**Camera quadcopter with propeller guards, 50 cm class**

**Who and why**
- Beginners and families who want to film from the air without building anything.
- We sell through two large retail chains. They reopen the price every year and charge returns back to us, so cost must keep falling and common breakages must be repairable at home.

**Volume and cost**
- 100,000 a year.
- Factory cost at most 24 US dollars with battery and camera, without handset.

**Size and mass**
- Carton space: 560 × 560 mm over everything, 210 mm high.
- Ready to fly with camera: 750 g at most.

**Flight**
- 10 minutes of hovering on one charge.
- Must also lift a 150 g payload in place of camera and holder.
- Dry use, indoors and in calm weather outdoors, 0 to 40 °C.

**Knocks**
- An upright flat wall must meet a guard before a propeller, from any side.
- A level push of 15 N on a guard must not bring it into the blades.
- Hard landing: 5 g on two feet, payload on.
- A blocked propeller must not overheat anything.

**Camera**
- Aimed by hand from level to 40° down.
- No visible shake from the rotors.
- At least 12 mm off the ground at every tilt.

**Must fit**
- Our battery pack: 7.4 V, 2,000 mAh, 90 × 34 × 17 mm, 110 g, T plug and balance plug. Packs run up to 1 mm oversize. Changed without tools.
- Our 5 MP camera module: 54 × 37 mm board, micro SD slot, two keys, 2.5 mm jack.
- Our 2.4 GHz handset.

**Service**
- Propellers, guards and legs change without opening the body.

**Our works**
- A mid-sized toy maker with press shop, painting, tool room, plastics moulding, electronics assembly and packing. Regular suppliers cover castings, springs, turned parts, rubber, plating, motors, textiles and batteries.

## Design

**1. What the brief asks of each rotor**

I plan on 660 g, which is 6.5 N, or 1.6 N per rotor. With 150 g in place of camera and holder the craft weighs about 760 g. A 5 g landing on two feet then puts 0.76 × 9.81 × 5 / 2 = 19 N on each leg. The pack holds 2.0 Ah. If 85% is used in 10 minutes, hovering may draw 10 A, or 74 W.

**2. Large, slow propellers**

Ideal hovering power falls as the disc grows. A 235 mm propeller needs 6.4 W for 1.6 N; a 150 mm one needs 10 W, which the pack can't feed for 10 minutes. So the propellers fill the 50 cm class. The rotor axes lie 179 mm from the middle on four diagonal arms, 253 mm from their neighbours, which leaves 18 mm between blade tips.

**3. Small brushed motors with one gear stage**

Hovering should take about 0.027 N·m at 3,950 rpm, and full lift 0.043 N·m at 5,000 rpm.
- Brushless motors would drive the propeller directly, but need four three-phase controllers. The cost target rules them out.
- A brushed 130-size motor needs one transistor, but can't give that torque directly. Through 68 and 12 teeth (5.67 to 1) it has to give 4.8 mN·m hovering, at 22,400 rpm, before gear losses.

With module 0.4 the centres are 16 mm apart, so the motor stands beside the spindle, where the 48 mm pod runs into the arm. Tooth force at the 0.045 N·m peak is 0.045 / 0.0136 = 3.3 N, light work for a 4 mm wide acetal gear. The brass pinion is shifted by 0.3 module, because 12 plain teeth would be undercut. The gear's teeth lie 0.05 mm deeper than the centres ask, which leaves 0.15 mm of tip clearance for moulding scatter and heat.

A polycarbonate carrier holds motor and spindle together, so the mesh doesn't depend on the shell. Polycarbonate because the motor runs hot: each drive takes about 18 W and delivers 0.027 × 414 = 11 W, so about 7 W turns to heat, most of it in the can. Air passes through the can, the carrier's windows and a 1.5 mm gap in the pod's floor.

The 3 mm shaft runs in two 3 × 6 × 2 ball bearings. The nut clamps propeller, sleeve and gear against a collar, so it doesn't load the balls. Thrust goes through a clip into the far bearing and on to the carrier.

**4. Two shells make body and arms**

Tube arms in a hub would need four tubes, their clamps and separate motor pods. At 100,000 a year, two ABS mouldings replace all of these. Closed, they form a tube about 30 × 27 mm at the arm's neck. Full thrust bends it there with only 2.6 N × 43 mm = 112 N·mm, so filling the mould and surviving knocks decide the 1.4 mm wall. Sixteen screws close the seam.

**5. Guards that a wall finds first**

A full ring would add 540 mm of rim to each guard, or 13 g, and 53 g to the craft. For a wall, an arc of 54° either side of the arm is enough: whatever way a flat wall faces, it meets the nearest arm's guard within 45° of that arm. The rim stands about 7.5 mm beyond the blade tips and 7 mm below them. Polypropylene bends and comes back where ABS would crack. Each guard slides into a notch in the pod and takes two screws.

**6. A pack that may be oversize**

The pack slides in from the rear, under the main board, and lies on ribs in the belly. Three foam pads, 4 mm thick in 3 mm gaps, press it on the ribs and back against two sprung fingers. They give way to a pack 1.5 mm too thick or long; the side walls leave 0.8 mm each side. A hinged door with a moulded latch needs no tool. The board's leads are long enough to come out with the pack, so the T plug is parted in the open.

**7. A camera that hangs softly but can't fall**

Bolted to the belly, the camera would take the rotors' 66 Hz directly. Instead it hangs on four hollow silicone bulbs of an estimated 0.55 N/mm each. With 48 g on them it bounces at √(2200 / 0.048) / 2π = 34 Hz, which should pass about a third of the shake. A flanged screw 1 mm clear of the deck catches it before a bulb pulls out.

The tilt is a friction clamp. The payload, 30 mm from the axis and tilted 45°, asks 31 N·mm. Two faces at 3 mm radius with friction of 0.3 hold that with 17 N of squeeze, which an M3 thumbscrew gives easily.

**8. Legs set by the camera**

The holder's lower corner swings to 16 mm above the floor, which sets the craft's height at 190 mm. Each leg is an open ABS channel with a 26 × 21 mm foot. With 19 N at the foot's outer edge the lower leg sees about 8 MPa, against some 40 MPa for ABS.

**9. Wiring that stays in one shell**

All wires between the shells are held by the lower one. A 1.6 mm pair runs along each arm to a keyed socket in the pod's floor. Neighbouring sockets are wired the other way round, so one motor type serves all four. Four motors held to 5.5 A make 22 A, within the 30 A plug. The controller reads a shunt per motor and stops all four after 0.3 s of a blocked rotor. Lights and camera have their own fuse, so a short there doesn't stop the flight.

**Making**
- ABS mouldings: shells, caps, door, platform, legs, propellers, spinners and most of the camera. Silver paint or chrome only where it shows.
- Other mouldings: polycarbonate lenses, carriers, camera holder and lid; polypropylene guards; acetal gears and latch; nylon sleeves and clamp pieces.
- Pinion: turned from brass bar, then hobbed.
- Rotor shaft: headed stainless wire, thread and knurls rolled, journal ground.
- Dampers: pressed in silicone and blown off their core.
- Circuit boards: one main board and four light boards in FR4, placed and soldered.
- Bought: motors, bearings, pack, camera module, switch, plugs, foam, warning label and screws.

**Assembly**
1. Build the four drives and screw them into the upper shell. The motor screw nearest the rotor shaft is driven through a hole in the gear.
2. Fit lenses, lights, switch, jack, warning label, platform, board and wires to the lower shell.
3. Close the shells, plug in the motors, screw on the caps, then fit the guards.
4. Slide in the pack and pin the door.
5. Fit legs, propellers, nuts and spinners.
6. Push the camera mount into the belly's rails, load the camera and plug in its lead.

**Check against the brief**
- Size: met, about 503 × 503 × 190 mm of the 560 × 560 × 210 mm allowed.
- Mass: 660 g is an estimate; to be weighed.
- 10 minutes: to be tested. 2.0 × 0.85 / 10 A gives 10.2 minutes, so there is hardly any margin, and at 0 °C the pack gives less. If the time falls short, the craft must lose mass.
- 150 g payload: to be tested. Full lift is 4 × 2.6 = 10.4 N against 7.5 N, but hovering then takes 0.031 N·m, above the drives' rated 0.027, so such flights must be short. The controller, which reads each motor's current, times the overload and eases the craft down before a motor overheats; how long it may allow has to be tested before release. With the payload level, the dampers stretch 0.7 mm of their 1 mm; tilted, it leans until the bracket's stops meet the deck.
- Wall meets guard first: met, by 7.5 mm with the craft level, and until it leans about 30° toward the wall.
- 15 N push: to be tested; I expect about 20 N before the guard reaches the blades. Pushed upward, about 5 N is enough. The rim lies below the blades, so it doesn't keep fingers out, and the blades can cut a child's hand. A cage would keep them out, but the 53 g of full rims alone would cut hovering to about 9 minutes (10.2 × (660 / 713)^1.5 = 9.1). So I would grade the craft for ages 14 and up, as camera craft with open blades are, and say so on the carton. Whether that suits your families and the chains is still to be asked; if not, it needs the cage, and as much mass saved elsewhere. A label on the belly, across from the power switch, warns to keep hands and children away from the blades whenever the power is on, and the carton must repeat it.
- Hard landing: the leg has ample strength; its screws and seat are to be tested.
- Blocked propeller: to be tested, once the controller's software is written.
- Heat at 40 °C: to be tested. The motors run hot even when hovering. If that is too much for brushes or carrier, the pod needs more air or the drive a larger motor.
- Tilt: met, 0 to 45° for the 40° asked. Ground clearance: met, 16 mm at worst against 12 mm.
- Camera shake: to be tested.
- Pack: met, up to 1.5 mm oversize, no tools.
- Camera module: met. Its 54 × 37 mm board lies in a case about 56 × 43 mm inside, open for card, keys and jack. The card is changed with the camera out of its holder.
- Handset: to be tested, with a quarter-wave wire aerial.
- Home repairs: met for legs, guards and propellers, with the body shut. Legs and guards take two screws each, a propeller one nut under a pull-off spinner. A motor is the weak spot: guards, caps, legs and its propeller come off and the shells must be opened. Brushes wear, so this stays open: their life has to be measured, and if it is short, the motor must be made to come out under its cap.
- Cost: not costed; all parts and work must be priced against the 24 dollars before tools are ordered. Brushed motors, one motor type and the two-shell body serve it.

design.py (build123d, millimetres) builds the pieces and their assembly, and ends with product, the parts list, where each made piece names the folder of its shop programs. Its other words: bodies: what moves as one, the first standing still; joins: how the copies of a body hold; joints: a tree, each at 0 in the pose drawn; after: joints that move first; holds_by: the pair that keeps a setting, or hand, or load; flexible: thin and springy; stops: copies that meet at the end of a range; couples: gears, screws, belts and cables; cables: drawn only; order: each copy with the way it comes from, and how far; show: about six seconds of the product at work; bends: pressed aside as the other moves; in_place: wound, tied or threaded where it sits; limbs: a latch, tab or flap that bends as part of its piece; yearly: how many are made in a year; spec: the ratings, loads, sizes and flows of such a product; drives: what moves each axis; tools: tool points with their payload; balances: it walks, flies, swims or balances. Part 1 of 3:

FILE: design.py
"""Camera quadcopter, 50 cm class, lying on its spinners: +z is down in flight, and the nose points to -y.

Along an arm, u is the distance from the middle of the craft and v the distance across.
"""
import math
from functools import cache

from build123d import *


# ---- Layout
ARMS = {"front left": 225, "front right": 315, "rear right": 45, "rear left": 135}
PROP_ANGLES = (98, 79, 90, 86)  # each propeller against its arm
ROTOR = 179  # u of the rotor axes
SEAM = 53  # z where the shells meet
WALL = 1.4
DRAFT = 0.6
PILOT = 0.8  # pilot hole over tapping screw

# ---- Shells
WAIST, POD_R = 57, 24
ARM_PLAN = [(49, 33.3), (60, 28), (73, 24), (88, 21), (104, 18.4), (120, 16.3), (136, 14.9), (146, 15.4), (155, 17.8), (163, 21), (171, 23.2)]  # u, v
# distance from the middle, height over the seam, fullness of the section
CROWN = [(0, 23, 2.4), (30, 22.5, 2.4), (55, 21, 2.4), (80, 18.5, 2.5), (100, 16.5, 2.5), (120, 14.7, 2.5), (136, 13.7, 2.5), (148, 16.3, 2.4), (158, 20, 2.4), (166, 22.3, 2.4), (174, 23, 2.4), (210, 23, 2.4)]
KEEL = [(0, 29, 2.6), (30, 28.7, 2.6), (55, 27, 2.4), (70, 25.5, 2.3), (90, 22.5, 2.3), (115, 17.5, 2.55), (140, 13, 2.8), (158, 11.7, 3.6), (174, 11.5, 4.5), (210, 11.5, 4.5)]
# The crown's shoulder: how far each ray of a section stands beyond the oval, and how it fades along the arm
SHOULDER = {0: 0, 6: 0, 14: -0.006, 24: -0.016, 35: -0.022, 45: -0.004, 55: 0.032, 66: 0.028, 77: 0.008, 90: 0}
SHOULDER_FADE = [(0, 1), (100, 1), (145, 0), (210, 0)]
BELLY_Z, BELLY_EDGE, BELLY_BLEND = 98, 3.5, 6
# z, half width at the middle and at the corners, half length at the middle and at the corners, corner radius
BELLY = [(58, 39, 40, 55.4, 66, 6), (68, 36, 37, 54, 62.5, 6), (78, 30, 32.5, 51.5, 57, 5.5), (88, 27.5, 29, 48, 51.5, 5), (BELLY_Z, 26.5, 27.5, 43.5, 46, 5)]
PAD_X, PAD_Y = (18, 39), (-20, 18)
SEAT_U, SEAT_LENGTH, SEAT_WIDTH, SEAT_Z = 69.5, 32, 17, 82
LEG_SCREWS, SEAT_COLLAR_D, LEG_PILOT = (SEAT_U - 9, SEAT_U + 9), 6.8, 8.2  # u of the screws at toe and heel
SHELL_SCREWS, SHELL_PILOT_Z = [(SEAT_U, 0), (164.5, 12.5), (164.5, -12.5), (196, 0)], 42  # u, v
POST_D, WELL_D, WELL_FLOOR = 4.4, 4.3, 1.6
LOWER_RIBS, UPPER_RIBS = (0.12, 0.44, 0.66), (0.2, 0.55)  # places along the rim
VENT_PANEL = [(75, 15), (79, 11.3), (97.5, 12.4), (99.5, 15.6), (77, 20)]
VENT_SILL, SILL_WIDTH, SILL_HEIGHT = ((77.5, 20.3), (99.5, 16)), 1.2, 0.5  # the bead along the field's edge
KEEL_VENTS = [((80, 12.9), (77.6, 15.2)), ((85.6, 13), (81, 17.3)), ((91, 13.3), (88.2, 16)), ((96.3, 14), (95.5, 14.8))]
CROWN_VENTS = [((u, 17.4 + k * 0.5), (u - 0.8, 19.1 + k * 0.6)) for k, u in enumerate((86.5, 83.3, 80.1, 76.9))]
POD_VENTS = [((152.5, 9.5), (149.5, 13)), ((157, 10.3), (153.5, 14.3)), ((161.5, 11), (157.8, 15.5))]
POD_SLOTS, POD_SLOT_R, POD_SLOT_WIDTH = ((20, 54), (90, 118)), 19, 2.6  # degrees from the arm's line
SCOOP_U, SCOOP_WIDTH, SCOOP_LENGTH, SCOOP_BAR = 118.5, 12, 5, 1
DIMPLE_U, DIMPLE_D, DIMPLE_Z = 143, 3, 63.5  # between lens and cap
SHAFT_HOLE_D, OIL_HOLE_U, OIL_HOLE_D = 11, 158, 3.5
RAIL_X, RAIL_Y, RAIL_GAP, RAIL_LIP, RAIL_HEIGHT = 11.1, (-7, 14), 2.35, 1.8, 3.7
TONGUE_ROOT, TONGUE_WIDTH, BUTTON_Y, CATCH_Y, CATCH_HEIGHT = -6, 9, 20.5, (3, 11), 0.8
PIP = (-16, -19)
LABEL_AT, LABEL = (-18.2, 7), (8, 40, 0.2)  # the warning, on the belly's flat across from the power switch

# ---- Battery door, bay and electrics
HINGE_Y, HINGE_Z, HINGE_R, HINGE_END = 32, 98.6, 2, 26
DOOR_HALF, DOOR_SILL, DOOR_GAP = 21, 62, 0.25
LATCH_HALF, LATCH_BEND_Y, LATCH_R, LATCH_T, BARB_Y = 6.5, 42, 2.2, 1.25, 53.45
PIN_D, PIN_SEAT = 1.5, 1.43  # knurled pins and the holes that grip them
BATTERY, BATTERY_Z, BAY_PLAY = (34, 90, 17), 70, 0.8  # 2S 2000 mAh pack
BATTERY_TOP = BATTERY_Z + BATTERY[2]
# Foam pads, squeezed 25%, press the pack on the belly's ribs and against its catches, and give way to one 1.5 thicker or longer
BAY_PAD, BAY_GIVE, BAY_PADS_AT = (16, 6, 4), 3, (13.5, -30)
BAY_Z, BAY_FRONT, BAY_REAR = BATTERY_Z - BAY_GIVE, -BATTERY[1] / 2 - BAY_GIVE, 30  # the platform's floor, its stop and the end of its walls
BAY_RIB_X, BAY_RIB_Y, BAY_LEAD_IN = (14.6, 15.6), (-40, 16), 10
FINGER_X, FINGER_ROOT, FINGER_CATCH = (7.5, 15.5), 23, 0.8  # the pack meets the floor before a finger is overstrained
PLUG_AT, PLUG, PLUG_PITCH = (7.5, -10), (13, 12, 7.6), 5  # each half of the T plug, stowed on the pack
BALANCE_AT, BALANCE_PLUG, BALANCE_PITCH = (-2, 10), (9.8, 7.75, 4.1), 2.5  # JST XH, three poles
PLATFORM_EARS, PLATFORM_EAR_Z, PLATFORM_REAR = [(x, y) for x in (-22, 22) for y in (-36, 14)], 86, 48.2
CLEAT_AT, CLEAT_WIDTH, BATTERY_WIRE_D = (-23.8, 36.3, 63.5), 5, 2.4  # the battery leads are tied to this post, which takes their pull
BOARD, BOARD_Z = (55, 60, 1.6), 62  # z of the solder side
BOARD_HOLES = [(x, y) for x in (-24, 24) for y in (-26.5, 26.5)]
# wire pads and sockets of the main board, in its own frame: it hangs with its parts toward -z
MOTOR_PADS = [((24.5, -1.5), (24.5, 3.5)), ((-24.5, -1.5), (-24.5, 3.5)), ((-24.5, 20), (-24.5, 15)), ((24.5, 20), (24.5, 15))]  # plus, minus
BATTERY_PADS = ((3.5, 26), (-3.5, 26))
AERIAL_PAD = (18, -26.5)
# JST PH sockets as place, angle and poles; no plug fits a socket of another kind
LIGHT_SOCKETS, SWITCH_SOCKET, CAMERA_SOCKET = [((24, -9.4), 270, 4), ((-24, -9.4), 90, 4)], ((-24, -19.2), 90, 2), ((-13, -26.5), 180, 3)
PH_PITCH, PH_ACROSS, PH_HEIGHT, PH_MATED = 2, (-2.8, 1.7), 6, 8
SWITCH_AT, SWITCH_Z, SWITCH_PITCH, SWITCH_TRAVEL = (31.5, -7.5), 92.4, 15, 3
JACK_AT = (32, 7.5)

# ---- Lights
LENS_U, LENS_LENGTH, LENS_WIDTH, LENS_HEIGHT, LENS_WALL, LENS_RIM, LENS_RIB = 115, 51, 22, 4.9, 1.5, 1, 0.3
LENS_Z, LENS_TILT = 66.6, 10  # the seat, at the middle of the lens
LENS_SCREWS, LENS_BOSS_D = (-13, 13), 3.8
LED_BOARD, LED_BOARD_Z, LED_PADS = (40, 9, 1), 57, ((-18, 1.5), (-18, -1.5))
TIE_U, MOTOR_WIRE_D = 107, 1.6  # a tie holds the motor's wires on the light board

# ---- Motor caps
CAP_Z, CAP_TOP, CAP_WALL, DISH = 62.5, 79, 1.2, 2.4
# z, inner end, its radius, half width at the motor, outer radius, outer end
CAP = [(CAP_Z, 145.7, 9.9, 12.4, 18, 197), (65, 146.6, 9.85, 11.8, 16.1, 194.9), (68.5, 147.9, 9.75, 11, 13.2, 191.3), (73, 149.5, 9.6, 10.2, 10.9, 187.9), (CAP_TOP, 151.5, 9.3, 9.35, 9.4, 185.5)]
CAP_MID, CAP_SLOT_PITCH, CAP_GILLS = 168.3, 8, (161.5, 167.8, 174.1)
CAP_SCREWS, GUARD_SCREWS, CAP_SEAT = [(148.6, 0), (189, 0)], [(188, 9), (188, -9)], 1.5
# The motor's socket snaps into the pod's floor, under the cap; pegs and a rib keep its wires off the seam
SOCKET_AT, SOCKET_Z, SOCKET, SOCKET_PITCH, SOCKET_TAIL, SOCKET_MATED = (178, 9.2), 57, (7.4, 5.8, 7), 2.5, 3.5, 9.8
WIRE_PEGS, WIRE_RIB_V, WIRE_GUIDE_Z = [(146.2, 10.3), (147.9, 6.7)], 17.8, 54.5

# ---- Legs: the back and the open edge of the channel, as u, z
LEG_TOP, FOOT_U, FOOT_LENGTH, FOOT_HALF, FOOT_T = 190, 132.5, 21, 13, 2.2
LEG_BACK = [(85.3, SEAT_Z), (94, 95), (104.5, 110), (120, 135), (131, 157), (138.5, 175), (143, LEG_TOP - 1)]
LEG_FRONT = [(61, SEAT_Z), (63.7, 92), (69.5, 102), (80, 111), (91, 120), (104, 134), (115.5, 149.5), (125, 167), (FOOT_U, LEG_TOP - 1)]
LEG_HALF, LEG_TAPER, LEG_WALL, LEG_SOLE, LEG_RIBS, TOE_U = 6.85, 1.3, 1.6, 2.6, (108, 134, 160), 61.5

# ---- Guards
GUARD_R, GUARD_BAR, GUARD_DEPTH, GUARD_SPREAD, COLLAR_R, GUARD_EDGE = 123.2, 4.5, 6, 54, 26.8, 1
GUARD_SWEEP = [(29, 0), (45, 2), (70, 7.3), (96, 14.2), (130, 22.6)]  # radius, rise toward the propeller
TONGUE_U, TONGUE_HALF, GUARD_T, GUARD_PLAY = 184.4, 20, 4.2, 0.25
GUARD_SEAT = SEAM + GUARD_T + GUARD_PLAY  # the screws draw the tongue against this face

# ---- Rotor drives
MODULE, GEAR_TEETH, PINION_TEETH, SHIFT, BACKLASH = 0.4, 68, 12, 0.3, 0.06
MESH_PLAY = 0.05  # the moulded gear's teeth lie so much further in, so that scatter and heat don't close the mesh
CENTRES = MODULE * (GEAR_TEETH + PINION_TEETH) / 2
MOTOR_U = ROTOR - CENTRES
MOTOR, MOTOR_BOSS_D, MOTOR_SHAFT_D, MOTOR_SHAFT_OUT, MOTOR_SCREW = (20.1, 15.1, 25), 6, 2, 9.5, 6.2  # 130-size can
MOTOR_SEAT, MOTOR_LEAD_IN = MOTOR_BOSS_D + 0.05, 0.3  # the motor's boss sets the mesh, not its screws
MOTOR_VENT_V, MOTOR_AIR, MOTOR_TAGS = 5.6, 1.5, [(3.5, -5.9), (-3.5, -5.9)]  # air passes through the can, and round it in the pod's floor
CARRIER_Z, CARRIER_T, CARRIER_END, CUP_DEPTH, TUBE_D = 44, 1.8, 62, 6, 8.6
MOTOR_Z = CARRIER_Z + CARRIER_T
CARRIER_SCREWS = [(5.4, 16.6), (5.4, -16.6), (-30.4, 0)]  # from the rotor axis
SHAFT_D, JOURNAL_D, SHAFT_TIP, SHAFT_END, THREAD_END = 3, 2.99, 9, 63.6, 19  # the journal slips through the bearings by hand, between collar and clip
COLLAR_D, COLLAR_Z = 4.4, (42.6, CARRIER_Z - 0.25)  # the nut clamps against it, so the bearings carry thrust alone
CLIP, CLIP_GROOVE = (1.9, 4.5, 0.5), 0.55  # DIN 6799: groove, outside, thickness; width of the groove
BEARING_D, BEARING_W, BEARING_SEAT = 6, 2, 5.96  # MR63
GEAR_Z, GEAR_WIDTH, GEAR_HUB_Z, GEAR_HOLE_D = 37.5, 4, 33.5, 4.2
PINION_Z, PINION_WIDTH, PINION_BORE, PINION_LEAD_IN = 36.6, 5.4, MOTOR_SHAFT_D, 0.2

# ---- Propellers
PROP_R, HUB_D, HUB_Z, BLADE_Z, BLADE_EDGE = 117.5, 14, (17, 26), 22, 0.95  # blade edges thick enough to fill
# radius, leading edge, trailing edge, rise across the chord, thickness
BLADE = [(-4, 1, 1, 1.5, 2.9), (4, 4.5, 4.5, 4, 2.8), (12, 8, 8, 6.4, 2.7), (22, 10.8, 11.6, 8, 2.5), (34, 12.2, 13.4, 8.8, 2.3), (50, 11.5, 13, 7.6, 2.1), (72, 10, 11, 5.4, 1.9), (95, 8.5, 8.4, 3.5, 1.6), (119, 7, 5.7, 2, 1.4), (140, 5.7, 3.4, 1, 1.2)]
HEX_AF, HEX_PLAY, HEX_Z, SLEEVE_D = 7.1, 0.25, 19.5, 9.6
CLAMP_D, CLAMP_T = 11.2, 3
O_RING, GLAND, SPINNER_BORE = (9, 1.5), (9.2, 2), 11.5  # the ring grips the spinner, squeezed 23%
SPINNER, SPINNER_WALL = [(7, HUB_Z[0] - 0.2), (6.4, 11.5), (4.5, 6), (2.1, 1.6)], 1.2  # radius, z

# ---- Camera and mount
MOUNT_HALF, MOUNT_Y, DECK_Z, PLATE_T = 13.5, (-39.5, -8), 103, 1.5
TILT_Y, TILT_Z, TILT_RANGE, FORK_R, LUG_T, EAR_T = -21, 117, 45, 4.4, 4, 3
BRACKET_Z, BRACKET_FRONT, SNUB_GAP = 110, -37, 1.2
# Hollow bulbs of 35 Shore A, 0.55 N/mm each: the 48 g on them bounce at 34 Hz, half the hovering rotors' 66 Hz
DAMPERS, DAMPER_D, DAMPER_WALL, DAMPER_NECK, DAMPER_LIP = [(x, TILT_Y + y) for x in (-7.5, 7.5) for y in (-7.8, 7.8)], 12, 1, 5, 0.9
DAMPER_BORE = DAMPER_NECK - 2 * DAMPER_WALL
# A flanged screw in the bracket's post stands clear of the deck, and catches the camera before a damper can pull out
TETHER_D, TETHER_GAP, TETHER_FLANGE = 4, 1, (8, 0.5)
TETHER_Z = DECK_Z - PLATE_T - TETHER_GAP
CAMERA, CAMERA_Y, CAMERA_Z, CAMERA_WALL, FRONT_T = (58.6, 18.6, 45.6), -22.5, 146.9, 1.3, 1.2
CAMERA_FACE, CAMERA_BACK = CAMERA_Y - CAMERA[1] / 2, CAMERA_Y + CAMERA[1] / 2
CAMERA_TOP = CAMERA_Z + CAMERA[2] / 2
EYE, HOOD_D, HOOD_LENGTH, HOOD_SPIGOT, LAMP = (-14.5, 141.5), (25, 20.5), 8.5, 17, (20.5, 157.5)
KEYS, KEY_D, KEY_HEIGHT, KEY_Z = (-17.3, 17.3), 8, 2.4, CAMERA_TOP - CAMERA_WALL - 0.45
MODULE_Y, CAMERA_SCREWS, LEAD_AT = -21.5, [(x, CAMERA_Z + z) for x in (-24, 24) for z in (-17.5, 13)], (17, 133)
HOLDER_Z, HOLDER_SPLIT, HOLDER_WALL, HOLDER_LIP = (122.7, 172.4), 158, 1.5, 3.6
HOLDER_HALF, HOLDER_DEPTH = 31.6, 22.2
LID_PIN, CLASP_PIN, KNUCKLE_R = (34.2, HOLDER_SPLIT), (-34.3, 161.5), 2.3
CLASP_END, LEDGE = 137, (2.85, 2.8)
GATE_FLAT, LATCH_POCKET_Z = 0.35, HOLDER_SPLIT - 1.7  # room under the latch for the gate marks of lid and holder
FOAM, HOOK, NIB, LID_GIVE = (18, 5, 2), 1, (0.7, 0.5), 0.65
LID_RANGE, CLASP_RANGE = 201, 27


# ---- Shapes that many pieces use
def lean(height, draft=DRAFT):
    return abs(height) * math.tan(math.radians(draft))


def peg(x, y, d, z0, z1, draft=DRAFT):
    """A post of diameter d at z0 that thins toward z1; with a negative draft it thickens."""
    base = Plane((x, y, z0), x_dir=(0.6, 0.8, 0), z_dir=(0, 0, math.copysign(1, z1 - z0)))
    if not draft:
        return Solid.make_cylinder(d / 2, abs(z1 - z0), base)
    return Solid.make_cone(d / 2, d / 2 - lean(z1 - z0, draft), abs(z1 - z0), base)


def pilot(x, y, screw, mouth, floor):
    """The cored hole for a tapping screw."""
    return peg(x, y, screw * PILOT + 0.05, mouth, floor)


def rod(d, start, end):
    way = Vector(end) - Vector(start)
    return Solid.make_cylinder(d / 2, way.length, Plane(start, z_dir=way))


def block(xs, ys, z0, z1, draft=DRAFT):
    """A rib or box that spans xs and ys at z0 and thins toward z1."""
    (x0, x1), (y0, y1), e = sorted(xs), sorted(ys), lean(z1 - z0, draft)
    if not draft:
        return Solid.make_box(x1 - x0, y1 - y0, abs(z1 - z0), Plane((x0, y0, min(z0, z1))))
    rims = [Wire.make_polygon([(x0 + k, y0 + k, z), (x1 - k, y0 + k, z), (x1 - k, y1 - k, z), (x0 + k, y1 - k, z)]) for k, z in ((0, z0), (e, z1))]
    return Solid.make_loft(rims, ruled=True)


def centred(at, size, z0, z1):
    """A box without draft about the point at."""
    return block((at[0] - size[0] / 2, at[0] + size[0] / 2), (at[1] - size[1] / 2, at[1] + size[1] / 2), z0, z1, 0)


def turned(*points):
    """A solid of revolution about z through (radius, z) points."""
    return Solid.revolve(Face(Wire.make_polygon([(r, 0, z) for r, z in points])), 360, Axis.Z)


def slot(a, b, width, z0, z1, draft=0):
    """A round-ended slot from a to b."""
    way = Vector(b) - Vector(a)
    with BuildPart() as cut:
        with BuildSketch(Plane.XY.offset(z0)):
            with Locations((Vector(a) + Vector(b)) / 2):
                SlotCenterToCenter(way.length, width, rotation=math.degrees(math.atan2(way.Y, way.X)))
        extrude(amount=z1 - z0, taper=draft)
    return cut.part


def both(*shapes, plane=Plane.XZ):
    return [*shapes, *(s.mirror(plane) for s in shapes)]


def on_arms(*shapes):
    return [s.rotate(Axis.Z, angle) for angle in ARMS.values() for s in shapes]


def read(rows, x, column):
    """A table's value at x, on a smooth curve that never overshoots the rows."""
    k = max(i for i in range(len(rows) - 1) if rows[i][0] <= x)
    rates = [0, *((b[column] - a[column]) / (b[0] - a[0]) for a, b in zip(rows, rows[1:])), 0]
    start, end = (2 * p * q / (p + q) if p * q > 0 else 0 for p, q in (rates[k:k + 2], rates[k + 1:k + 3]))
    step = rows[k + 1][0] - rows[k][0]
    t = (x - rows[k][0]) / step
    return rows[k][column] + t * t * (3 - 2 * t) * (rows[k + 1][column] - rows[k][column]) + step * t * (1 - t) * ((1 - t) * start - t * end)


# ---- The skin
@cache
def rim_line():
    """The seam along one side of an arm, from the waist to the widest place of the pod."""
    waist = WAIST / math.sqrt(2)
    return Edge.make_spline([Vector(*p) for p in [(waist, waist), *ARM_PLAN, (ROTOR, POD_R)]], [Vector(1, -1).normalized(), Vector(1, 0)], scale=False)


def arm_section(rows, side, place, inset):
    """A quarter oval from the rim to the arm's ridge. Near the waist the sections fan in toward the middle."""
    along = rim_line().tangent_at(place)
    rim = rim_line().position_at(place) + Vector(along.Y, -along.X) * inset
    fan = max(1 - place / 0.45, 0)
    ridge = Vector(rim.X - (WAIST - inset) / math.sqrt(2) * fan**2 * (2.75 - 1.75 * fan), 0)
    fullness, angles, points = read(rows, rim.length, 2), list(SHOULDER), []
    for angle in angles:
        out, up = math.cos(math.radians(angle)), math.sin(math.radians(angle))
        size = (out**fullness + up**fullness) ** (1 / fullness) / (1 + SHOULDER[angle] * read(SHOULDER_FADE, rim.length, 1) * (side < 0))
        spot = ridge + (rim - ridge) * (out / size * (1 - 0.03 * up / size))
        points.append(spot + Vector(0, 0, SEAM + side * up / size * (read(rows, spot.length, 1) - inset)))
    ways = [Vector(0, 0, points[-1].Z - SEAM) - (rim - ridge) * 0.03, (ridge - rim) * 0.97]
    return Edge.make_spline(points, [w * math.radians(1) for w in ways], parameters=angles, scale=False)


@cache
def x_body(side, inset=0.0):
    """The X-shaped body on one side of the seam: 1 the keel, -1 the crown."""
    sections = [arm_section(KEEL if side > 0 else CROWN, side, k / 24, inset) for k in range(25)]
    flank = Shell.make_loft([Wire([s]) for s in sections]).faces()[0]
    pod = Face.revolve(sections[-1], -90, Axis((ROTOR, 0, 0), (0, 0, 1)))
    faces = on_arms(*both(flank, pod))
    rim = [e for f in faces for e in f.edges() if e.length > 0.01 and abs(e.position_at(0.5).Z - SEAM) < 0.01]
    return Solid(Shell([*faces, Face(Wire(rim))])).fix()


@cache
def belly(inset=0.0):
    """The battery bay's block, hollow-sided, flaring into the arms."""
    with BuildPart() as body:
        for z, *sizes, corner in BELLY:
            waist, wide, short, long = (s - inset * 1.05 for s in sizes)
            with BuildSketch(Plane.XY.offset(min(z, BELLY_Z - inset) - inset * (z < BELLY[1][0]))) as level:
                with BuildLine():
                    for s in (1, -1):
                        ThreePointArc((s * wide, -long), (s * waist, 0), (s * wide, long))
                        ThreePointArc((-wide, s * long), (0, s * short), (wide, s * long))
                make_face()
                fillet(level.vertices(), corner - inset)
        loft()
        fillet(body.faces().sort_by(Axis.Z)[-1].edges(), BELLY_EDGE - inset)
    return body.part


@cache
def switch_pad(inset=0.0):
    with BuildPart() as pad:
        with BuildSketch(Plane.XY.offset(66)):
            with Locations((sum(PAD_X) / 2, sum(PAD_Y) / 2)):
                RectangleRounded(PAD_X[1] - PAD_X[0] + 2.2 - 2 * inset, PAD_Y[1] - PAD_Y[0] + 2.2 - 2 * inset, 7 - inset)
        extrude(amount=BELLY_Z - inset - 66, taper=2)
    return pad.part


def leg_seat(inset=0.0):
    half = (SEAT_LENGTH - SEAT_WIDTH) / 2
    return slot((SEAT_U - half, 0), (SEAT_U + half, 0), SEAT_WIDTH + 1.2 - 2 * inset, SEAT_Z - 12, SEAT_Z - inset, 3)


@cache
def lower_body(inset=0.0):
    with BuildPart() as body:
        add(x_body(1, inset))
        add(belly(inset))
        fillet(body.edges(Select.NEW), BELLY_BLEND + inset)
        add([switch_pad(inset), *on_arms(leg_seat(inset))])
    return body.part


def wall_ribs(places, z0, z1, gap, draft):
    """Ribs square to the wall, from gap inside it to 2.6 inside it."""
    ribs = []
    for place in places:
        along = rim_line().tangent_at(place)
        at = Location(rim_line().position_at(place), (0, 0, math.degrees(math.atan2(along.Y, along.X))))
        ribs.append(block((-0.5, 0.5), (-WALL - gap, -WALL - 2.6), z0, z1, draft).moved(at))
    return on_arms(*both(*ribs))


def cap_outline(z, inner, inner_r, waist, outer_r, outer, inset=0.0):
    flare = inset * (1 + 0.4 * (z < 70))
    inner, inner_r, waist, outer_r, outer = inner + inset, inner_r - inset, waist - inset, outer_r - flare, outer - flare
    points = [(inner + inner_r * (1 - math.cos(a)), inner_r * math.sin(a)) for a in map(math.radians, (0, 30, 60, 90))] + [(MOTOR_U + 3, waist)]
    points += [(outer - outer_r * (1 - math.cos(a)), outer_r * math.sin(a)) for a in map(math.radians, (90, 60, 30, 0))]
    half = Edge.make_spline([Vector(u, v, z) for u, v in points], [Vector(0, inner_r / 2), Vector(0, -outer_r / 2)], parameters=[0, 1, 2, 3, 4.2, 6, 7, 8, 9], scale=False)
    return Wire(both(half))


def lens_plane(drop=0.0):
    return Plane((LENS_U, 0, LENS_Z - drop)).rotated((0, LENS_TILT, 0))


def lens_pocket(grow, drop):
    """The lens's outline, standing on its sloping seat."""
    half = (LENS_LENGTH - LENS_WIDTH) / 2 * math.cos(math.radians(LENS_TILT))
    return slot((LENS_U - half, 0), (LENS_U + half, 0), LENS_WIDTH + 2 * grow, 58, 82, 0).split(lens_plane(drop))


def door_window(grow):
    """The door's outline, seen from behind."""
    with BuildPart() as window:
        with BuildSketch(Plane.XZ.offset(-70)) as outline:
            half = DOOR_HALF + grow
            Polygon((-half + 0.7, DOOR_SILL), (half - 0.7, DOOR_SILL), (half + 0.1, 104), (-half - 0.1, 104), align=None)
            fillet(outline.vertices().group_by(Axis.Y)[0], 4)
        extrude(amount=70 - HINGE_Y + (HINGE_R + grow) * bool(grow))
    return window.part


def sprung_tongue(length, width, disc, gap, z0, z1):
    """The slit round a tongue that runs from the origin along +x and ends in a disc."""
    with BuildPart() as slit:
        with BuildSketch(Plane.XY.offset(z0)):
            for grow, mode in ((gap, Mode.ADD), (0, Mode.SUBTRACT)):
                Rectangle(length, width + 2 * grow, align=(Align.MIN, Align.CENTER), mode=mode)
                with Locations((length, 0)):
                    Circle(disc / 2 + grow, mode=mode)
        extrude(amount=z1 - z0)
    return slit.part


# ---- Shells
def make_upper_shell():
    carrier_posts = [(ROTOR + u, v) for u, v in CARRIER_SCREWS]
    with BuildPart() as room:
        add(x_body(-1, WALL))
        posts = [peg(u, v, POST_D - lean(1), SEAM + 1, 28, -DRAFT) for u, v in SHELL_SCREWS]
        posts += [peg(u, v, POST_D, CARRIER_Z, 28, -DRAFT) for u, v in carrier_posts]
        add(on_arms(*posts) + wall_ribs(UPPER_RIBS, SEAM - 2, 36, -0.7, -DRAFT), mode=Mode.SUBTRACT)
    with BuildPart() as openings:
        with BuildSketch(Plane.XY.offset(26)):
            with BuildLine():
                ThreePointArc((SCOOP_U, -SCOOP_WIDTH / 2), (SCOOP_U + SCOOP_LENGTH, 0), (SCOOP_U, SCOOP_WIDTH / 2))
                Line((SCOOP_U, SCOOP_WIDTH / 2), (SCOOP_U, -SCOOP_WIDTH / 2))
            make_face()
            with Locations((SCOOP_U + 0.45 * SCOOP_LENGTH, 0)):
                Rectangle(SCOOP_BAR, SCOOP_WIDTH, mode=Mode.SUBTRACT)
            for first, last in POD_SLOTS:
                for start in (first, -last):
                    SlotArc(Edge.make_circle(POD_SLOT_R, Plane((ROTOR, 0)), start, start + last - first), POD_SLOT_WIDTH)
        extrude(amount=SEAM - 28)
        add([peg(ROTOR, 0, SHAFT_HOLE_D, 26, 36, 0), peg(OIL_HOLE_U, 0, OIL_HOLE_D, 26, 40, 0)])
        add(both(*(slot(a, b, 1.6, 30, SEAM + 1) for a, b in CROWN_VENTS + POD_VENTS)))
        add([pilot(u, v, 2, SEAM + 0.5, SHELL_PILOT_Z) for u, v in SHELL_SCREWS])
        add([pilot(u, v, 2, CARRIER_Z + 0.5, MOTOR_Z - 6.6) for u, v in carrier_posts])
    with BuildPart() as shell:
        add(x_body(-1))
        add(room.part, mode=Mode.SUBTRACT)
        add(on_arms(*openings.solids()), mode=Mode.SUBTRACT)
    return shell.part


def rail_windows():
    """Openings under the rails' lips, through which the core forms them."""
    return both(block((RAIL_X - RAIL_LIP - 0.2, RAIL_X), RAIL_Y, BELLY_Z + RAIL_GAP, BELLY_Z - 3, -DRAFT), plane=Plane.YZ)


def guard_slot():
    """The notch in the pod's rim that takes the guard's tongue."""
    notch = block((ROTOR + 8, 210), (-TONGUE_HALF - 0.2, TONGUE_HALF + 0.2), GUARD_SEAT, SEAM - 1, -1)
    return notch - peg(ROTOR, 0, 2 * POD_R - 6.4, SEAM - 2, 60, 0)


def make_lower_shell():
    floor = CAP_Z - WALL
    lens_screws = [LENS_U + u for u in LENS_SCREWS]
    switch_screws = [(SWITCH_AT[0], SWITCH_AT[1] + s * SWITCH_PITCH / 2) for s in (-1, 1)]
    with BuildPart() as backing:  # what stands inside one arm
        add([lens_pocket(WALL + 0.3, WALL), block((140, 210), (-30, 30), floor, 70, 0)])
        add([peg(u, v, WELL_D + 2.2, SEAM - 1, 84 if u < 100 else 66, -DRAFT) for u, v in SHELL_SCREWS])
        add([peg(u, 0, LENS_BOSS_D + 2.6, LED_BOARD_Z + LED_BOARD[2], 72, -DRAFT) for u in lens_screws])
        add([peg(u, v, 4, GUARD_SEAT + 0.1, 64, -DRAFT) for u, v in CAP_SCREWS])
        add([peg(u, v, 4.6, GUARD_SEAT, 64, -DRAFT) for u, v in GUARD_SCREWS])
        add([peg(u, 0, 5.4, SEAT_Z - LEG_PILOT - 1, SEAT_Z, -DRAFT) for u in LEG_SCREWS])
        add([peg(u, v, 2, WIRE_GUIDE_Z, 64, -DRAFT) for u, v in WIRE_PEGS])
        add(block((SHELL_SCREWS[1][0] - 0.5, SHELL_SCREWS[1][0] + 0.5), (WIRE_RIB_V, POD_R), WIRE_GUIDE_Z, 64, -DRAFT))
    with BuildPart() as room:
        add(lower_body(WALL))
        inside = [peg(x, y, POST_D, PLATFORM_EAR_Z, BELLY_Z, -DRAFT) for x, y in PLATFORM_EARS]
        inside += [peg(x, y, 3.8, SWITCH_Z, BELLY_Z, -DRAFT) for x, y in switch_screws]
        rib = block(BAY_RIB_X, (BAY_RIB_Y[0], BAY_RIB_Y[1] + BAY_LEAD_IN), BATTERY_TOP, BELLY_Z, -DRAFT)
        inside += both(rib.split(Plane((0, BAY_RIB_Y[1], BATTERY_TOP), z_dir=(0, -1, 2))), plane=Plane.YZ)  # they carry the battery in flight, and ramp toward the door
        add(inside + on_arms(*backing.solids()) + wall_ribs(LOWER_RIBS, SEAM - 1, 72, -0.7, -DRAFT), mode=Mode.SUBTRACT)
    with BuildPart() as panel:  # the shallow field round the vents
        with BuildSketch(Plane.XY.offset(SEAM + 3)) as field:
            Polygon(*VENT_PANEL, align=None)
            fillet(field.vertices(), 1)
        extrude(amount=28, dir=(0, 0, 1))
        add(x_body(1, 0.4), rotation=(0, 0, 45), mode=Mode.SUBTRACT)
    with BuildPart() as sill:
        add(slot(*VENT_SILL, SILL_WIDTH, SEAM + 3, 80))
        add(x_body(1, -SILL_HEIGHT), rotation=(0, 0, 45), mode=Mode.INTERSECT)
    with BuildPart() as openings:  # of one arm
        add([lens_pocket(0.3, 0), Solid.extrude(Face(cap_outline(*CAP[0], inset=-0.2)), (0, 0, 8))])
        add(slot((LENS_U - 3, 0), (LENS_U + 3, 0), 10, 58, 72))
        add([peg(u, 0, LENS_BOSS_D + 0.4, LED_BOARD_Z, 76, -DRAFT) for u in lens_screws])
        add([peg(u, v, WELL_D, SEAM + WELL_FLOOR, 85 if u < 100 else 67, -DRAFT) for u, v in SHELL_SCREWS])
        add([peg(u, v, 2.3, SEAM - 1, 56, 0) for u, v in SHELL_SCREWS])
        add([peg(u, v, 1.7 * PILOT, 56, 64, 0) for u, v in CAP_SCREWS] + [peg(u, v, 2.3, 56, 64, 0) for u, v in GUARD_SCREWS])
        add([pilot(u, 0, 2.6, SEAT_Z + 0.5, SEAT_Z - LEG_PILOT) for u in LEG_SCREWS] + [peg(DIMPLE_U, 0, DIMPLE_D, DIMPLE_Z, 68, -3)])
        with BuildSketch(Plane.XY.offset(floor - 1)):  # for the motor, its cooling air, its socket and the bearing tube
            with Locations((MOTOR_U, 0)):
                add(motor_section(MOTOR_AIR))
            with Locations((ROTOR - 2.5, -5)):
                RectangleRounded(9, 17, 3)
            with Locations(SOCKET_AT):
                Rectangle(SOCKET[0] + 0.2, SOCKET[1] + 0.2)
            with Locations((ROTOR, 0)):
                Circle(TUBE_D / 2 + 0.8)
        extrude(amount=4)
        add(both(*(slot(a, b, 2, SEAM + 6, 80) for a, b in KEEL_VENTS)))
    with BuildPart() as shell:
        add(lower_body())
        lugs = [rod(2 * HINGE_R, (DOOR_HALF, HINGE_Y, HINGE_Z), (HINGE_END, HINGE_Y, HINGE_Z)), block((DOOR_HALF, HINGE_END), (HINGE_Y - HINGE_R, HINGE_Y + HINGE_R), HINGE_Z, BELLY_Z - 3, 0)]
        rails = [block((RAIL_X - RAIL_LIP, RAIL_X + WALL), (RAIL_Y[0] + 0.1, RAIL_Y[1] + WALL), BELLY_Z + RAIL_HEIGHT, BELLY_Z - 0.5, -DRAFT)]
        add(both(*lugs, *rails, plane=Plane.YZ) + on_arms(peg(SEAT_U, 0, SEAT_COLLAR_D, SEAT_Z - 1, SEAT_Z + 1, 0), *both(*sill.solids())))
        with BuildSketch(Plane.YZ):  # the catch for the camera mount
            Polygon((CATCH_Y[0], BELLY_Z), (CATCH_Y[1], BELLY_Z), (CATCH_Y[1], BELLY_Z + CATCH_HEIGHT), (CATCH_Y[1] - 1, BELLY_Z + CATCH_HEIGHT), align=None)
        extrude(amount=TONGUE_WIDTH / 2 - 0.5, both=True)
        add([turned((0, 0), (3.9, 0), (3.6, 1.3), (3, 1.3), (1.6, 0.7), (0, 0.6)).translate((0, BUTTON_Y, BELLY_Z)), peg(*PIP, 3.8, BELLY_Z, BELLY_Z + RAIL_HEIGHT, 6)])
        add(room.part, mode=Mode.SUBTRACT)
        add(wall_ribs(LOWER_RIBS, SEAM, SEAM - 1.8, 0.4, 3))  # tips that locate the upper shell
        add(on_arms(*both(*panel.solids())), mode=Mode.SUBTRACT)
        add(on_arms(*openings.solids(), guard_slot()), mode=Mode.SUBTRACT)
        holes = [door_window(DOOR_GAP), *rail_windows(), rod(PIN_SEAT, (-30, HINGE_Y, HINGE_Z), (30, HINGE_Y, HINGE_Z))]
        holes += [Pos(0, TONGUE_ROOT) * Rot(0, 0, 90) * sprung_tongue(BUTTON_Y - TONGUE_ROOT, TONGUE_WIDTH - 1, TONGUE_WIDTH, 1, BELLY_Z - 3, BELLY_Z + 1)]
        holes += [pilot(x, y, 2, PLATFORM_EAR_Z, BELLY_Z - WALL) for x, y in PLATFORM_EARS]
        holes += [peg(x, y, 1.7 * PILOT, SWITCH_Z - 1, BELLY_Z - WALL, 0) for x, y in switch_screws]
        holes += [slot((SWITCH_AT[0], SWITCH_AT[1] - 2.4), (SWITCH_AT[0], SWITCH_AT[1] + 2.4), 4.6, BELLY_Z - 3, BELLY_Z + 1), peg(*JACK_AT, 4.2, BELLY_Z - 3, BELLY_Z + 1, 0)]
        add(holes, mode=Mode.SUBTRACT)
    return shell.part


LATCH_Z = DOOR_SILL + 0.2 + LATCH_R  # middle of the latch spring's bend
LATCH_NOTCH_Z, LATCH_LIFT = LATCH_Z + LATCH_R - LATCH_T + 0.15, 6  # the notch stops the thumb before the spring is overstrained


def make_battery_door():
    top = LATCH_Z + LATCH_R
    with BuildPart() as door:
        add(lower_body())
        add(door_window(0), mode=Mode.INTERSECT)
        add(lower_body(WALL), mode=Mode.SUBTRACT)
        add(block((-LATCH_HALF - 1.2, LATCH_HALF + 1.2), (45, 65), 60, LATCH_NOTCH_Z, 0), mode=Mode.SUBTRACT)
        add([rod(2 * HINGE_R, (-DOOR_HALF, HINGE_Y, HINGE_Z), (DOOR_HALF, HINGE_Y, HINGE_Z)), block((-DOOR_HALF, DOOR_HALF), (HINGE_Y, HINGE_Y + HINGE_R), HINGE_Z, BELLY_Z - 0.5, 0)])
        with BuildSketch(Plane.YZ):  # U spring with its barb and thumb tab
            low, inner = LATCH_Z - LATCH_R, LATCH_R - LATCH_T
            with BuildLine():
                Polyline((LATCH_BEND_Y, low), (BARB_Y - 3, low), (BARB_Y - 0.5, low - 0.9), (BARB_Y, low - 0.9), (BARB_Y, low - 0.1), (58.5, low), (58.5, low + LATCH_T - 0.2), (LATCH_BEND_Y, low + LATCH_T))
                ThreePointArc((LATCH_BEND_Y, LATCH_Z - inner), (LATCH_BEND_Y - inner, LATCH_Z), (LATCH_BEND_Y, LATCH_Z + inner))
                Polyline((LATCH_BEND_Y, LATCH_Z + inner), (53.4, LATCH_Z + inner + 0.1), (53.4, top + 0.1), (LATCH_BEND_Y, top))
                ThreePointArc((LATCH_BEND_Y, top), (LATCH_BEND_Y - LATCH_R, LATCH_Z), (LATCH_BEND_Y, low))
            make_face()
        extrude(amount=LATCH_HALF, both=True)
        add(both(rod(PIN_D + 0.2, (HINGE_END - 10.5, HINGE_Y, HINGE_Z), (HINGE_END, HINGE_Y, HINGE_Z)), plane=Plane.YZ), mode=Mode.SUBTRACT)
    return door.part


@cache
def cap_body(inset=0.0):
    with BuildPart() as body:
        add(Solid.make_loft([cap_outline(*row, inset=inset) for row in CAP]))
        if inset:
            split(bisect_by=Plane.XY.offset(CAP_TOP - DISH - inset), keep=Keep.BOTTOM)
    return body.part


def cap_gills():
    with BuildPart() as gills:
        with BuildSketch(Plane.XZ.offset(-6)):
            for u in CAP_GILLS:
                Polygon((u - 2.3, 65), (u + 0.7, 65), (u + 2.6, 71.5), (u - 0.4, 71.5), align=None)
        extrude(amount=-45)
    return gills.solids()


CAP_WELLS = [(u, v, 3.8, 2) for u, v in CAP_SCREWS] + [(u, v, 5.4, 2.3) for u, v in GUARD_SCREWS]  # u, v, well, hole


def make_motor_cap():
    with BuildPart() as room:
        add(cap_body(CAP_WALL))
        add([peg(u, v, well + 2, CAP_Z - 1, CAP_TOP, -DRAFT) for u, v, well, _ in CAP_WELLS], mode=Mode.SUBTRACT)
    with BuildPart() as cap:
        add(cap_body())
        for z, length, width in ((CAP_TOP - DISH, 24, 8.6), (CAP_TOP + 0.3, 33, 17.6)):  # the dished end
            with BuildSketch(Plane((CAP_MID, 0, z))):
                SlotOverall(length, width)
        loft(mode=Mode.SUBTRACT)
        add(room.part, mode=Mode.SUBTRACT)
        with BuildSketch(Plane((CAP_MID, 0, CAP_TOP - 5))):
            SlotOverall(2 * CAP_SLOT_PITCH + 4.6, 5.6)
            with GridLocations(CAP_SLOT_PITCH, 0, 2, 1):
                Rectangle(3.8, 8, mode=Mode.SUBTRACT)
        extrude(amount=5, mode=Mode.SUBTRACT)
        add([peg(u, v, well, CAP_Z + CAP_SEAT, CAP_TOP + 1, -DRAFT) for u, v, well, _ in CAP_WELLS] + both(*cap_gills()), mode=Mode.SUBTRACT)
        add([peg(u, v, hole, CAP_Z - 1, CAP_Z + 3, 0) for u, v, _, hole in CAP_WELLS], mode=Mode.SUBTRACT)
    return cap.part


def lens_dome(inset=0.0):
    """The lens's round-ended dome on its seat. The outside is ribbed both ways."""
    rise, half, straight = LENS_HEIGHT - LENS_RIM, LENS_WIDTH / 2, (LENS_LENGTH - LENS_WIDTH) / 2
    radius = (half**2 + rise**2) / (2 * rise)
    centre, edge = LENS_HEIGHT - radius, half - 0.2 - inset * 1.1
    height = lambda v: centre + math.sqrt((radius - inset) ** 2 - v * v)
    with BuildSketch(Plane.YZ.offset(straight)) as section:
        with BuildLine():
            if inset:
                ThreePointArc((0, height(0)), (edge / 2, height(edge / 2)), (edge, height(edge)))
            else:
                Polyline(*[(edge * k / 8, height(edge * k / 8) - LENS_RIB * (k % 2)) for k in range(9)])
            Polyline((edge, height(edge)), (edge + 0.2, -inset), (0, -inset), (0, height(0)))
        make_face()
    face = section.sketch.face()
    with BuildPart() as dome:
        add(both(Solid.extrude(face, (-2 * straight, 0, 0))))
        add(both(Solid.revolve(face, -180, Axis((straight, 0, 0), (0, 0, 1))), plane=Plane.YZ))
        if not inset:
            groove = Face(Wire.make_polygon([(-0.8, 0, radius + 0.1), (0, 0, radius - LENS_RIB - 0.1), (0.8, 0, radius + 0.1)]))
            ring = Solid.revolve(groove.rotate(Axis.X, -60), 120, Axis.X)
            add([ring.translate((2.7 * k, 0, centre)) for k in range(-5, 6)], mode=Mode.SUBTRACT)
            ray = Solid.revolve(groove.rotate(Axis.X, 14), 46, Axis.X)
            add(both(*(ray.rotate(Axis.Z, angle).translate((straight, 0, centre)) for angle in range(15, 180, 25)), plane=Plane.YZ), mode=Mode.SUBTRACT)
    return dome.part.moved(lens_plane().location)


def make_light_lens():
    foot = LED_BOARD_Z + LED_BOARD[2] + 0.2
    with BuildPart() as lens:
        add(lens_dome())
        add(lens_dome(LENS_WALL), mode=Mode.SUBTRACT)
        for u in LENS_SCREWS:
            top = LENS_Z - u * math.tan(math.radians(LENS_TILT)) + LENS_HEIGHT
            add(peg(LENS_U + u, 0, LENS_BOSS_D, foot, top - 1, -DRAFT))
            add(pilot(LENS_U + u, 0, 1.75, foot, min(top - 2, foot + 9)), mode=Mode.SUBTRACT)
    return lens.part


def under_ear(x, y, start):
    """The room under one of the platform's ears, from |x| = start outward."""
    return block((math.copysign(start, x), x + math.copysign(6, x)), (y - 3.2, y + 3.2), BAY_Z - WALL, PLATFORM_EAR_Z - 0.2)


def make_board_platform():
    half, floor, end = BATTERY[0] / 2 + BAY_PLAY, BAY_Z - WALL, BATTERY[1] / 2
    with BuildPart() as platform:
        add(block((-half - WALL - 0.2, half + WALL + 0.2), (BAY_FRONT - WALL, BAY_REAR), floor, BAY_Z, 0))
        add(block((-FINGER_X[1] - 1, FINGER_X[1] + 1), (FINGER_ROOT, BAY_REAR), floor, BAY_Z, 0), mode=Mode.SUBTRACT)
        add(block((-10, 10), (BAY_FRONT - WALL, BAY_FRONT), BAY_Z, BATTERY_Z + BAY_PAD[1] + 1))  # the battery's stop
        add(both(block((half, half + WALL + 0.2), (5 - end, BAY_REAR), BAY_Z, PLATFORM_EAR_Z), plane=Plane.YZ))
        for x, y in PLATFORM_EARS:
            add(block((math.copysign(half + 0.6, x), x + math.copysign(2.8, x)), (y - 3, y + 3), PLATFORM_EAR_Z - WALL, PLATFORM_EAR_Z, 0))
            add(under_ear(x, y, half + 0.6) & block((math.copysign(half, x), math.copysign(half + 2, x)), (y - 5, y + 5), PLATFORM_EAR_Z, floor))
        with BuildSketch(Plane.YZ.offset(FINGER_X[0])):  # sprung fingers under the pack's end; their 45 degree ramps let go at about 4 N
            catch = [(PLATFORM_REAR, BATTERY_Z - 0.4), (end + FINGER_CATCH + 0.3, BATTERY_Z + FINGER_CATCH), (end + FINGER_CATCH, BATTERY_Z + FINGER_CATCH), (end, BATTERY_Z)]
            Polygon((FINGER_ROOT, floor), (end - 2, BATTERY_Z - WALL), (PLATFORM_REAR, BATTERY_Z - WALL), *catch, (end - 2, BATTERY_Z), (FINGER_ROOT, BAY_Z), align=None)
        mirror(extrude(amount=FINGER_X[1] - FINGER_X[0]), about=Plane.YZ)
        for x, y in BOARD_HOLES:
            add([slot((math.copysign(half, x), y), (x, y), 6.4, floor, BAY_Z), peg(x, y, POST_D + 0.2, floor, BOARD_Z), peg(x, y, POST_D + 0.2, BAY_Z, BATTERY_Z)])
        x, y, z = CLEAT_AT
        add([block((x - 3.2, x), (BOARD_HOLES[1][1], y + CLEAT_WIDTH / 2 + 1), floor, BAY_Z, 0), block((x - WALL, x), (y - CLEAT_WIDTH / 2, y + CLEAT_WIDTH / 2), floor, z - 3)])
        add([peg(x, y, 2.3, PLATFORM_EAR_Z - 2, PLATFORM_EAR_Z + 1, 0) for x, y in PLATFORM_EARS], mode=Mode.SUBTRACT)
        add([pilot(x, y, 2, BOARD_Z, BATTERY_Z - WALL) for x, y in BOARD_HOLES], mode=Mode.SUBTRACT)
        with BuildSketch(Plane.XY.offset(floor)):  # cooling windows
            with Locations((0, -30), (0, -10), (0, 10)):
                RectangleRounded(20, 16, 4)
        extrude(amount=WALL, mode=Mode.SUBTRACT)
    return platform.part


# ---- Legs and guards
def leg_wedge(inset):
    """The leg's width: it thins toward the foot, which gives the mould its draft."""
    first, last = 50, 160
    halves = [LEG_HALF - inset - (u - LEG_FRONT[0][0]) * math.tan(math.radians(LEG_TAPER)) for u in (first, last)]
    plan = Wire.make_polygon([(first, -halves[0], 70), (last, -halves[1], 70), (last, halves[1], 70), (first, halves[0], 70)])
    return Solid.extrude(Face(plan), (0, 0, 130))


def leg_front(shift=0.0):
    """All that lies inboard of the channel's open edge."""
    line = [(u + shift, z) for u, z in LEG_FRONT]
    with BuildPart() as front:
        with BuildSketch(Plane.XZ):
            with BuildLine():
                Spline(*line)
                Polyline(line[-1], (line[-1][0], 240), (0, 240), (0, 30), (line[0][0], 30), line[0])
            make_face()
        extrude(amount=60, both=True)
    return front.part


def leg_body(inset=0.0):
    """The leg from its back to well inboard of its open edge."""
    back = [(u - inset * 1.2, z) for u, z in LEG_BACK]
    with BuildPart() as body:
        with BuildSketch(Plane.XZ):
            with BuildLine():
                Spline(*back)
                Polyline(back[-1], (52, back[-1][1]), (52, SEAT_Z), back[0])
            make_face()
        extrude(amount=LEG_HALF + 2, both=True)
        add(leg_wedge(inset), mode=Mode.INTERSECT)
        fillet(body.edges().sort_by(SortBy.LENGTH)[-2:], 4 - inset)
    return body.part


def leg_floor(u, inset=LEG_WALL):
    """z of the channel's floor, which rises toward the heel for draft."""
    return SEAT_Z + LEG_SOLE * inset / LEG_WALL + lean(u - 50) - lean(TOE_U - 50)


def leg_channel(inset):
    roof = LEG_TOP - FOOT_T * inset / LEG_WALL - 0.3
    with BuildPart() as channel:
        add(leg_body(inset))
        with BuildSketch(Plane.XZ):
            Polygon((50, leg_floor(50, inset)), (160, leg_floor(160, inset)), (160, roof - 0.3), (50, roof + 1.1), align=None)
        extrude(amount=10, both=True, mode=Mode.INTERSECT)
    return channel.part


def leg_holes():
    return [peg(u, 0, 2.9, SEAT_Z, SEAT_Z + LEG_SOLE + 1, 0) for u in LEG_SCREWS]

def make_leg():
    toe_r = LEG_HALF - 0.15
    with BuildPart() as room:
        add(leg_channel(LEG_WALL))
        for z in LEG_RIBS:
            root = next(u0 + (u1 - u0) * (z - z0) / (z1 - z0) for (u0, z0), (u1, z1) in zip(LEG_BACK, LEG_BACK[1:]) if z <= z1)
            with BuildSketch(Plane.XZ):
                Polygon((root - 9, z - 0.55), (root + 2, z - 0.7), (root + 2, z + 0.7), (root - 9, z + 0.55), align=None)
            extrude(amount=10, both=True, mode=Mode.SUBTRACT)
    with BuildPart() as leg:
        add(leg_body())
        for z, length, half in ((LEG_TOP - FOOT_T - 4.5, 7, 4), (LEG_TOP - FOOT_T, FOOT_LENGTH, FOOT_HALF), (LEG_TOP, FOOT_LENGTH, FOOT_HALF)):
            with BuildSketch(Plane((FOOT_U + 0.05, 0, z))):
                with BuildLine():
                    side = [(0, half), (0.45 * length, 0.94 * half), (0.84 * length, 0.62 * half)]
                    Spline(*((u, -v) for u, v in side), (length, 0), *reversed(side), tangents=((1, 0.03), (-1, 0.03)), tangent_scalars=(1, 1))
                    Line((0, half), (0, -half))
                make_face()
        loft(ruled=True)
        split(bisect_by=Plane((FOOT_U, 0, LEG_TOP)).rotated((0, DRAFT, 0)), keep=Keep.BOTTOM)
        add([room.part, leg_front()], mode=Mode.SUBTRACT)
        with BuildPart(mode=Mode.ADD):  # the toe, between the ends of the side walls
            with BuildSketch(Plane((TOE_U, 0, SEAT_Z))):
                Circle(toe_r)
            extrude(amount=LEG_SOLE + 1)
            split(bisect_by=Plane((TOE_U, 0, leg_floor(TOE_U))).rotated((0, -DRAFT, 0)), keep=Keep.BOTTOM)
        add([*leg_holes(), peg(SEAT_U, 0, SEAT_COLLAR_D + 0.2, SEAT_Z, SEAT_Z + 1.2, 0)], mode=Mode.SUBTRACT)
    return leg.part


def guard_band(z0, z1):
    """The dish in which the spokes lie, from z0 to z1 at the hub."""
    with BuildPart() as band:
        with BuildSketch(Plane.XZ):
            lines = [[(r, z - rise) for r, rise in GUARD_SWEEP] for z in (z0, z1)]
            with BuildLine():
                for line in lines:
                    Spline(*line, tangents=((1, -0.05), (1, -0.26)), tangent_scalars=(1, 1))
                Line(lines[0][-1], lines[1][-1])
                Polyline(lines[0][0], (0, z0), (0, z1), lines[1][0])
            make_face()
        revolve(axis=Axis.Z)
    return band.part.rotate(Axis.Z, 180)


def make_guard():
    top, bar, inner = SEAM + GUARD_T, GUARD_BAR / 2, POD_R + 0.4
    ray = lambda angle, side: Vector(0, side).rotate(Axis.Z, angle)
    fan = lambda first, last, grow: [ray(first, -grow), ray(first, -grow) + Vector(200, 0).rotate(Axis.Z, first), Vector(260, 0).rotate(Axis.Z, (first + last) / 2), ray(last, grow) + Vector(200, 0).rotate(Axis.Z, last), ray(last, grow)]
    with BuildPart() as guard:
        with BuildSketch(Plane.XY.offset(top)) as outline:
            Circle(GUARD_R + bar)
            Polygon(*fan(-GUARD_SPREAD, GUARD_SPREAD, bar), align=None, mode=Mode.INTERSECT)
            fillet(outline.vertices().filter_by(lambda v: math.hypot(v.X, v.Y) > GUARD_R), 5)
            Circle(inner, mode=Mode.SUBTRACT)
        extrude(amount=-30, taper=DRAFT + 0.2)
        with BuildSketch(mode=Mode.PRIVATE) as window:
            Circle(GUARD_R - bar)
            Circle(COLLAR_R, mode=Mode.SUBTRACT)
            corner = Vector(bar / math.sin(math.radians(GUARD_SPREAD / 2)), 0).rotate(Axis.Z, GUARD_SPREAD / 2)
            Polygon(*(corner + p for p in fan(0, GUARD_SPREAD, 0)[:4]), align=None, mode=Mode.INTERSECT)
            fillet(window.vertices().filter_by(lambda v: math.hypot(v.X, v.Y) < 50), 1.2)
            fillet(window.vertices().sort_by(Axis.X)[-1], 6)
            fillet(window.vertices().sort_by(Axis.Y)[-1], 2.5)
        add(both(Solid.extrude_taper(window.face().translate((0, 0, top)), (0, 0, -30), -DRAFT - 0.2)), mode=Mode.SUBTRACT)
        add(guard_band(top - GUARD_DEPTH, top), mode=Mode.INTERSECT)
        with BuildSketch(Plane.XY.offset(top)):  # the tongue, forked round the pod's posts
            Circle(inner + 1)
            with Locations((TONGUE_U - ROTOR, 0)):
                Rectangle(30, 2 * TONGUE_HALF, align=(Align.MIN, Align.CENTER), mode=Mode.INTERSECT)
            with Locations((SHELL_SCREWS[-1][0] - ROTOR - 10, 0)):
                SlotCenterToCenter(20, 7.4, mode=Mode.SUBTRACT)
        extrude(amount=-GUARD_T, taper=DRAFT)
        upright = lambda e: e.bounding_box().size.Z > 3 and e.length < GUARD_DEPTH + 0.4
        fillet([e for e in guard.edges() if not upright(e) and math.hypot(*tuple(e.position_at(0.5))[:2]) > inner + 1.1], GUARD_EDGE)
        add([peg(u - ROTOR, v, 2 * PILOT, SEAM - 1, top + 1, 0) for u, v in GUARD_SCREWS], mode=Mode.SUBTRACT)
    return guard.part


# ---- Rotor drives; the origin lies on the rotor's axis, or on the motor's
def motor_section(grow=0.0):
    with BuildSketch() as section:
        Circle(MOTOR[0] / 2 + grow)
        Rectangle(30, MOTOR[1] + 2 * grow, mode=Mode.INTERSECT)
    return section.sketch


def make_drive_carrier():
    motor, seat = -CENTRES, CARRIER_END - BEARING_W
    with BuildPart() as carrier:
        with BuildSketch(Plane((motor, 0, CARRIER_Z))):
            add(motor_section(1.5))
        extrude(amount=CARRIER_T + CUP_DEPTH, taper=DRAFT)
        add([peg(0, 0, TUBE_D + 0.4, CARRIER_Z, CARRIER_END), block((-5.5, -2.5), (-3.3, 3.3), CARRIER_Z, MOTOR_Z + CUP_DEPTH)])
        for u, v in CARRIER_SCREWS:
            add(slot((0, 0) if v else (motor, 0), (u, v), 6, CARRIER_Z, MOTOR_Z))
            if v:
                add(slot((motor + 6, math.copysign(6.5, v)), (u, v), 3, CARRIER_Z, MOTOR_Z))
                gusset = block((3.6, 14), (-0.65, 0.65), MOTOR_Z, SEAM).split(Plane((14, 0, MOTOR_Z + 0.5), z_dir=(-1, 0, -1.8)))
                add(gusset.rotate(Axis.Z, math.degrees(math.atan2(v, u))))
        with BuildSketch(Plane((motor, 0, MOTOR_Z))):
            add(motor_section(0.2))
        extrude(amount=CUP_DEPTH + 1, taper=-DRAFT, mode=Mode.SUBTRACT)
        add(block((motor - 4.5, motor + 3.5), (-11, 11), MOTOR_Z + 1.5, MOTOR_Z + CUP_DEPTH + 1, -3), mode=Mode.SUBTRACT)  # the can's flats lie open to the air
        add(both(slot((motor - 2, MOTOR_VENT_V), (motor + 2, MOTOR_VENT_V), 2.4, CARRIER_Z - 1, MOTOR_Z + 0.5)), mode=Mode.SUBTRACT)
        bores = [peg(0, 0, BEARING_SEAT, CARRIER_Z, CARRIER_Z + BEARING_W, 0), peg(0, 0, BEARING_SEAT, seat, CARRIER_END, 0), peg(0, 0, 5.3, seat, CARRIER_Z)]  # seats for MR63
        bores += [turned((0, z), (BEARING_D / 2 + 0.3, z), (BEARING_D / 2 - 0.2, z + way * 0.5), (0, z + way * 0.5)) for z, way in ((CARRIER_Z, 1), (CARRIER_END, -1))]
        bores += [peg(motor, 0, MOTOR_SEAT + 2 * MOTOR_LEAD_IN, MOTOR_Z, MOTOR_Z - 2 * MOTOR_LEAD_IN, 45)]
        holes = [(motor, 0, MOTOR_SEAT), (motor - MOTOR_SCREW, 0, 2.2), (motor + MOTOR_SCREW, 0, 2.2), *((u, v, 2.3) for u, v in CARRIER_SCREWS)]
        add(bores + [peg(u, v, d, CARRIER_Z - 1, MOTOR_Z + 0.5, 0) for u, v, d in holes], mode=Mode.SUBTRACT)
    return carrier.part


def gear_outline(teeth, shift, first=0.0):
    """Involute teeth, 20 degrees; first: the angle of the first tooth."""
    pitch, pressure = MODULE * teeth / 2, math.radians(20)
    base, tip, root = pitch * math.cos(pressure), pitch + MODULE * (1 + shift), pitch - MODULE * (1.25 - shift)
    involute = lambda a: math.tan(a) - a
    thick = MODULE * (math.pi / 2 + 2 * shift * math.tan(pressure)) - BACKLASH
    half = lambda r: math.degrees(thick / (2 * pitch) + involute(pressure) - involute(math.acos(min(base / r, 1))))
    start, edges = max(base, root), []
    for k in range(teeth):
        at = lambda r, side, k=k: Vector(r, 0).rotate(Axis.Z, first + 360 * k / teeth + side * half(r))
        for side in (-1, 1):
            edges.append(Edge.make_three_point_arc(at(start, side), at((start + tip) / 2, side), at(tip, side)))
            if root < start:
                edges.append(Edge.make_line(at(root, side), at(start, side)))
        edges += [Edge.make_line(at(tip, -1), at(tip, 1)), Edge.make_line(at(root, 1), at(root, -1, k + 1))]
    return Face(Wire(edges))


def make_main_gear():
    top = GEAR_Z + GEAR_WIDTH
    with BuildPart() as gear:
        with BuildSketch(Plane.XY.offset(GEAR_Z)):
            add(gear_outline(GEAR_TEETH, -SHIFT - MESH_PLAY / MODULE))
        extrude(amount=GEAR_WIDTH)
        add([turned((3.3, z), (11.7, z), (11.5, z + way * 1.25), (3.3, z + way * 1.25)) for z, way in ((GEAR_Z, 1), (top, -1))], mode=Mode.SUBTRACT)
        add(turned((0, GEAR_HUB_Z), (3.4, GEAR_HUB_Z), (3.5, GEAR_Z + GEAR_WIDTH / 2), (3.4, COLLAR_Z[0]), (0, COLLAR_Z[0])))
        with BuildSketch(Plane.XY.offset(GEAR_Z)):  # each hole passes over the motor's inner screw, and lets it and its driver through
            with PolarLocations(CENTRES - MOTOR_SCREW, 5, start_angle=180):
                Circle(GEAR_HOLE_D / 2)
        extrude(amount=GEAR_WIDTH, mode=Mode.SUBTRACT)
        add(peg(0, 0, SHAFT_D - 0.06, GEAR_HUB_Z, CARRIER_Z, 0), mode=Mode.SUBTRACT)
    return gear.part


def make_pinion():
    with BuildPart() as pinion:
        with BuildSketch():
            add(gear_outline(PINION_TEETH, SHIFT))
            Circle(PINION_BORE / 2, mode=Mode.SUBTRACT)
        extrude(amount=PINION_WIDTH)
        chamfer(pinion.faces().sort_by(Axis.Z)[-1].inner_wires()[0].edges(), PINION_LEAD_IN)
    return pinion.part
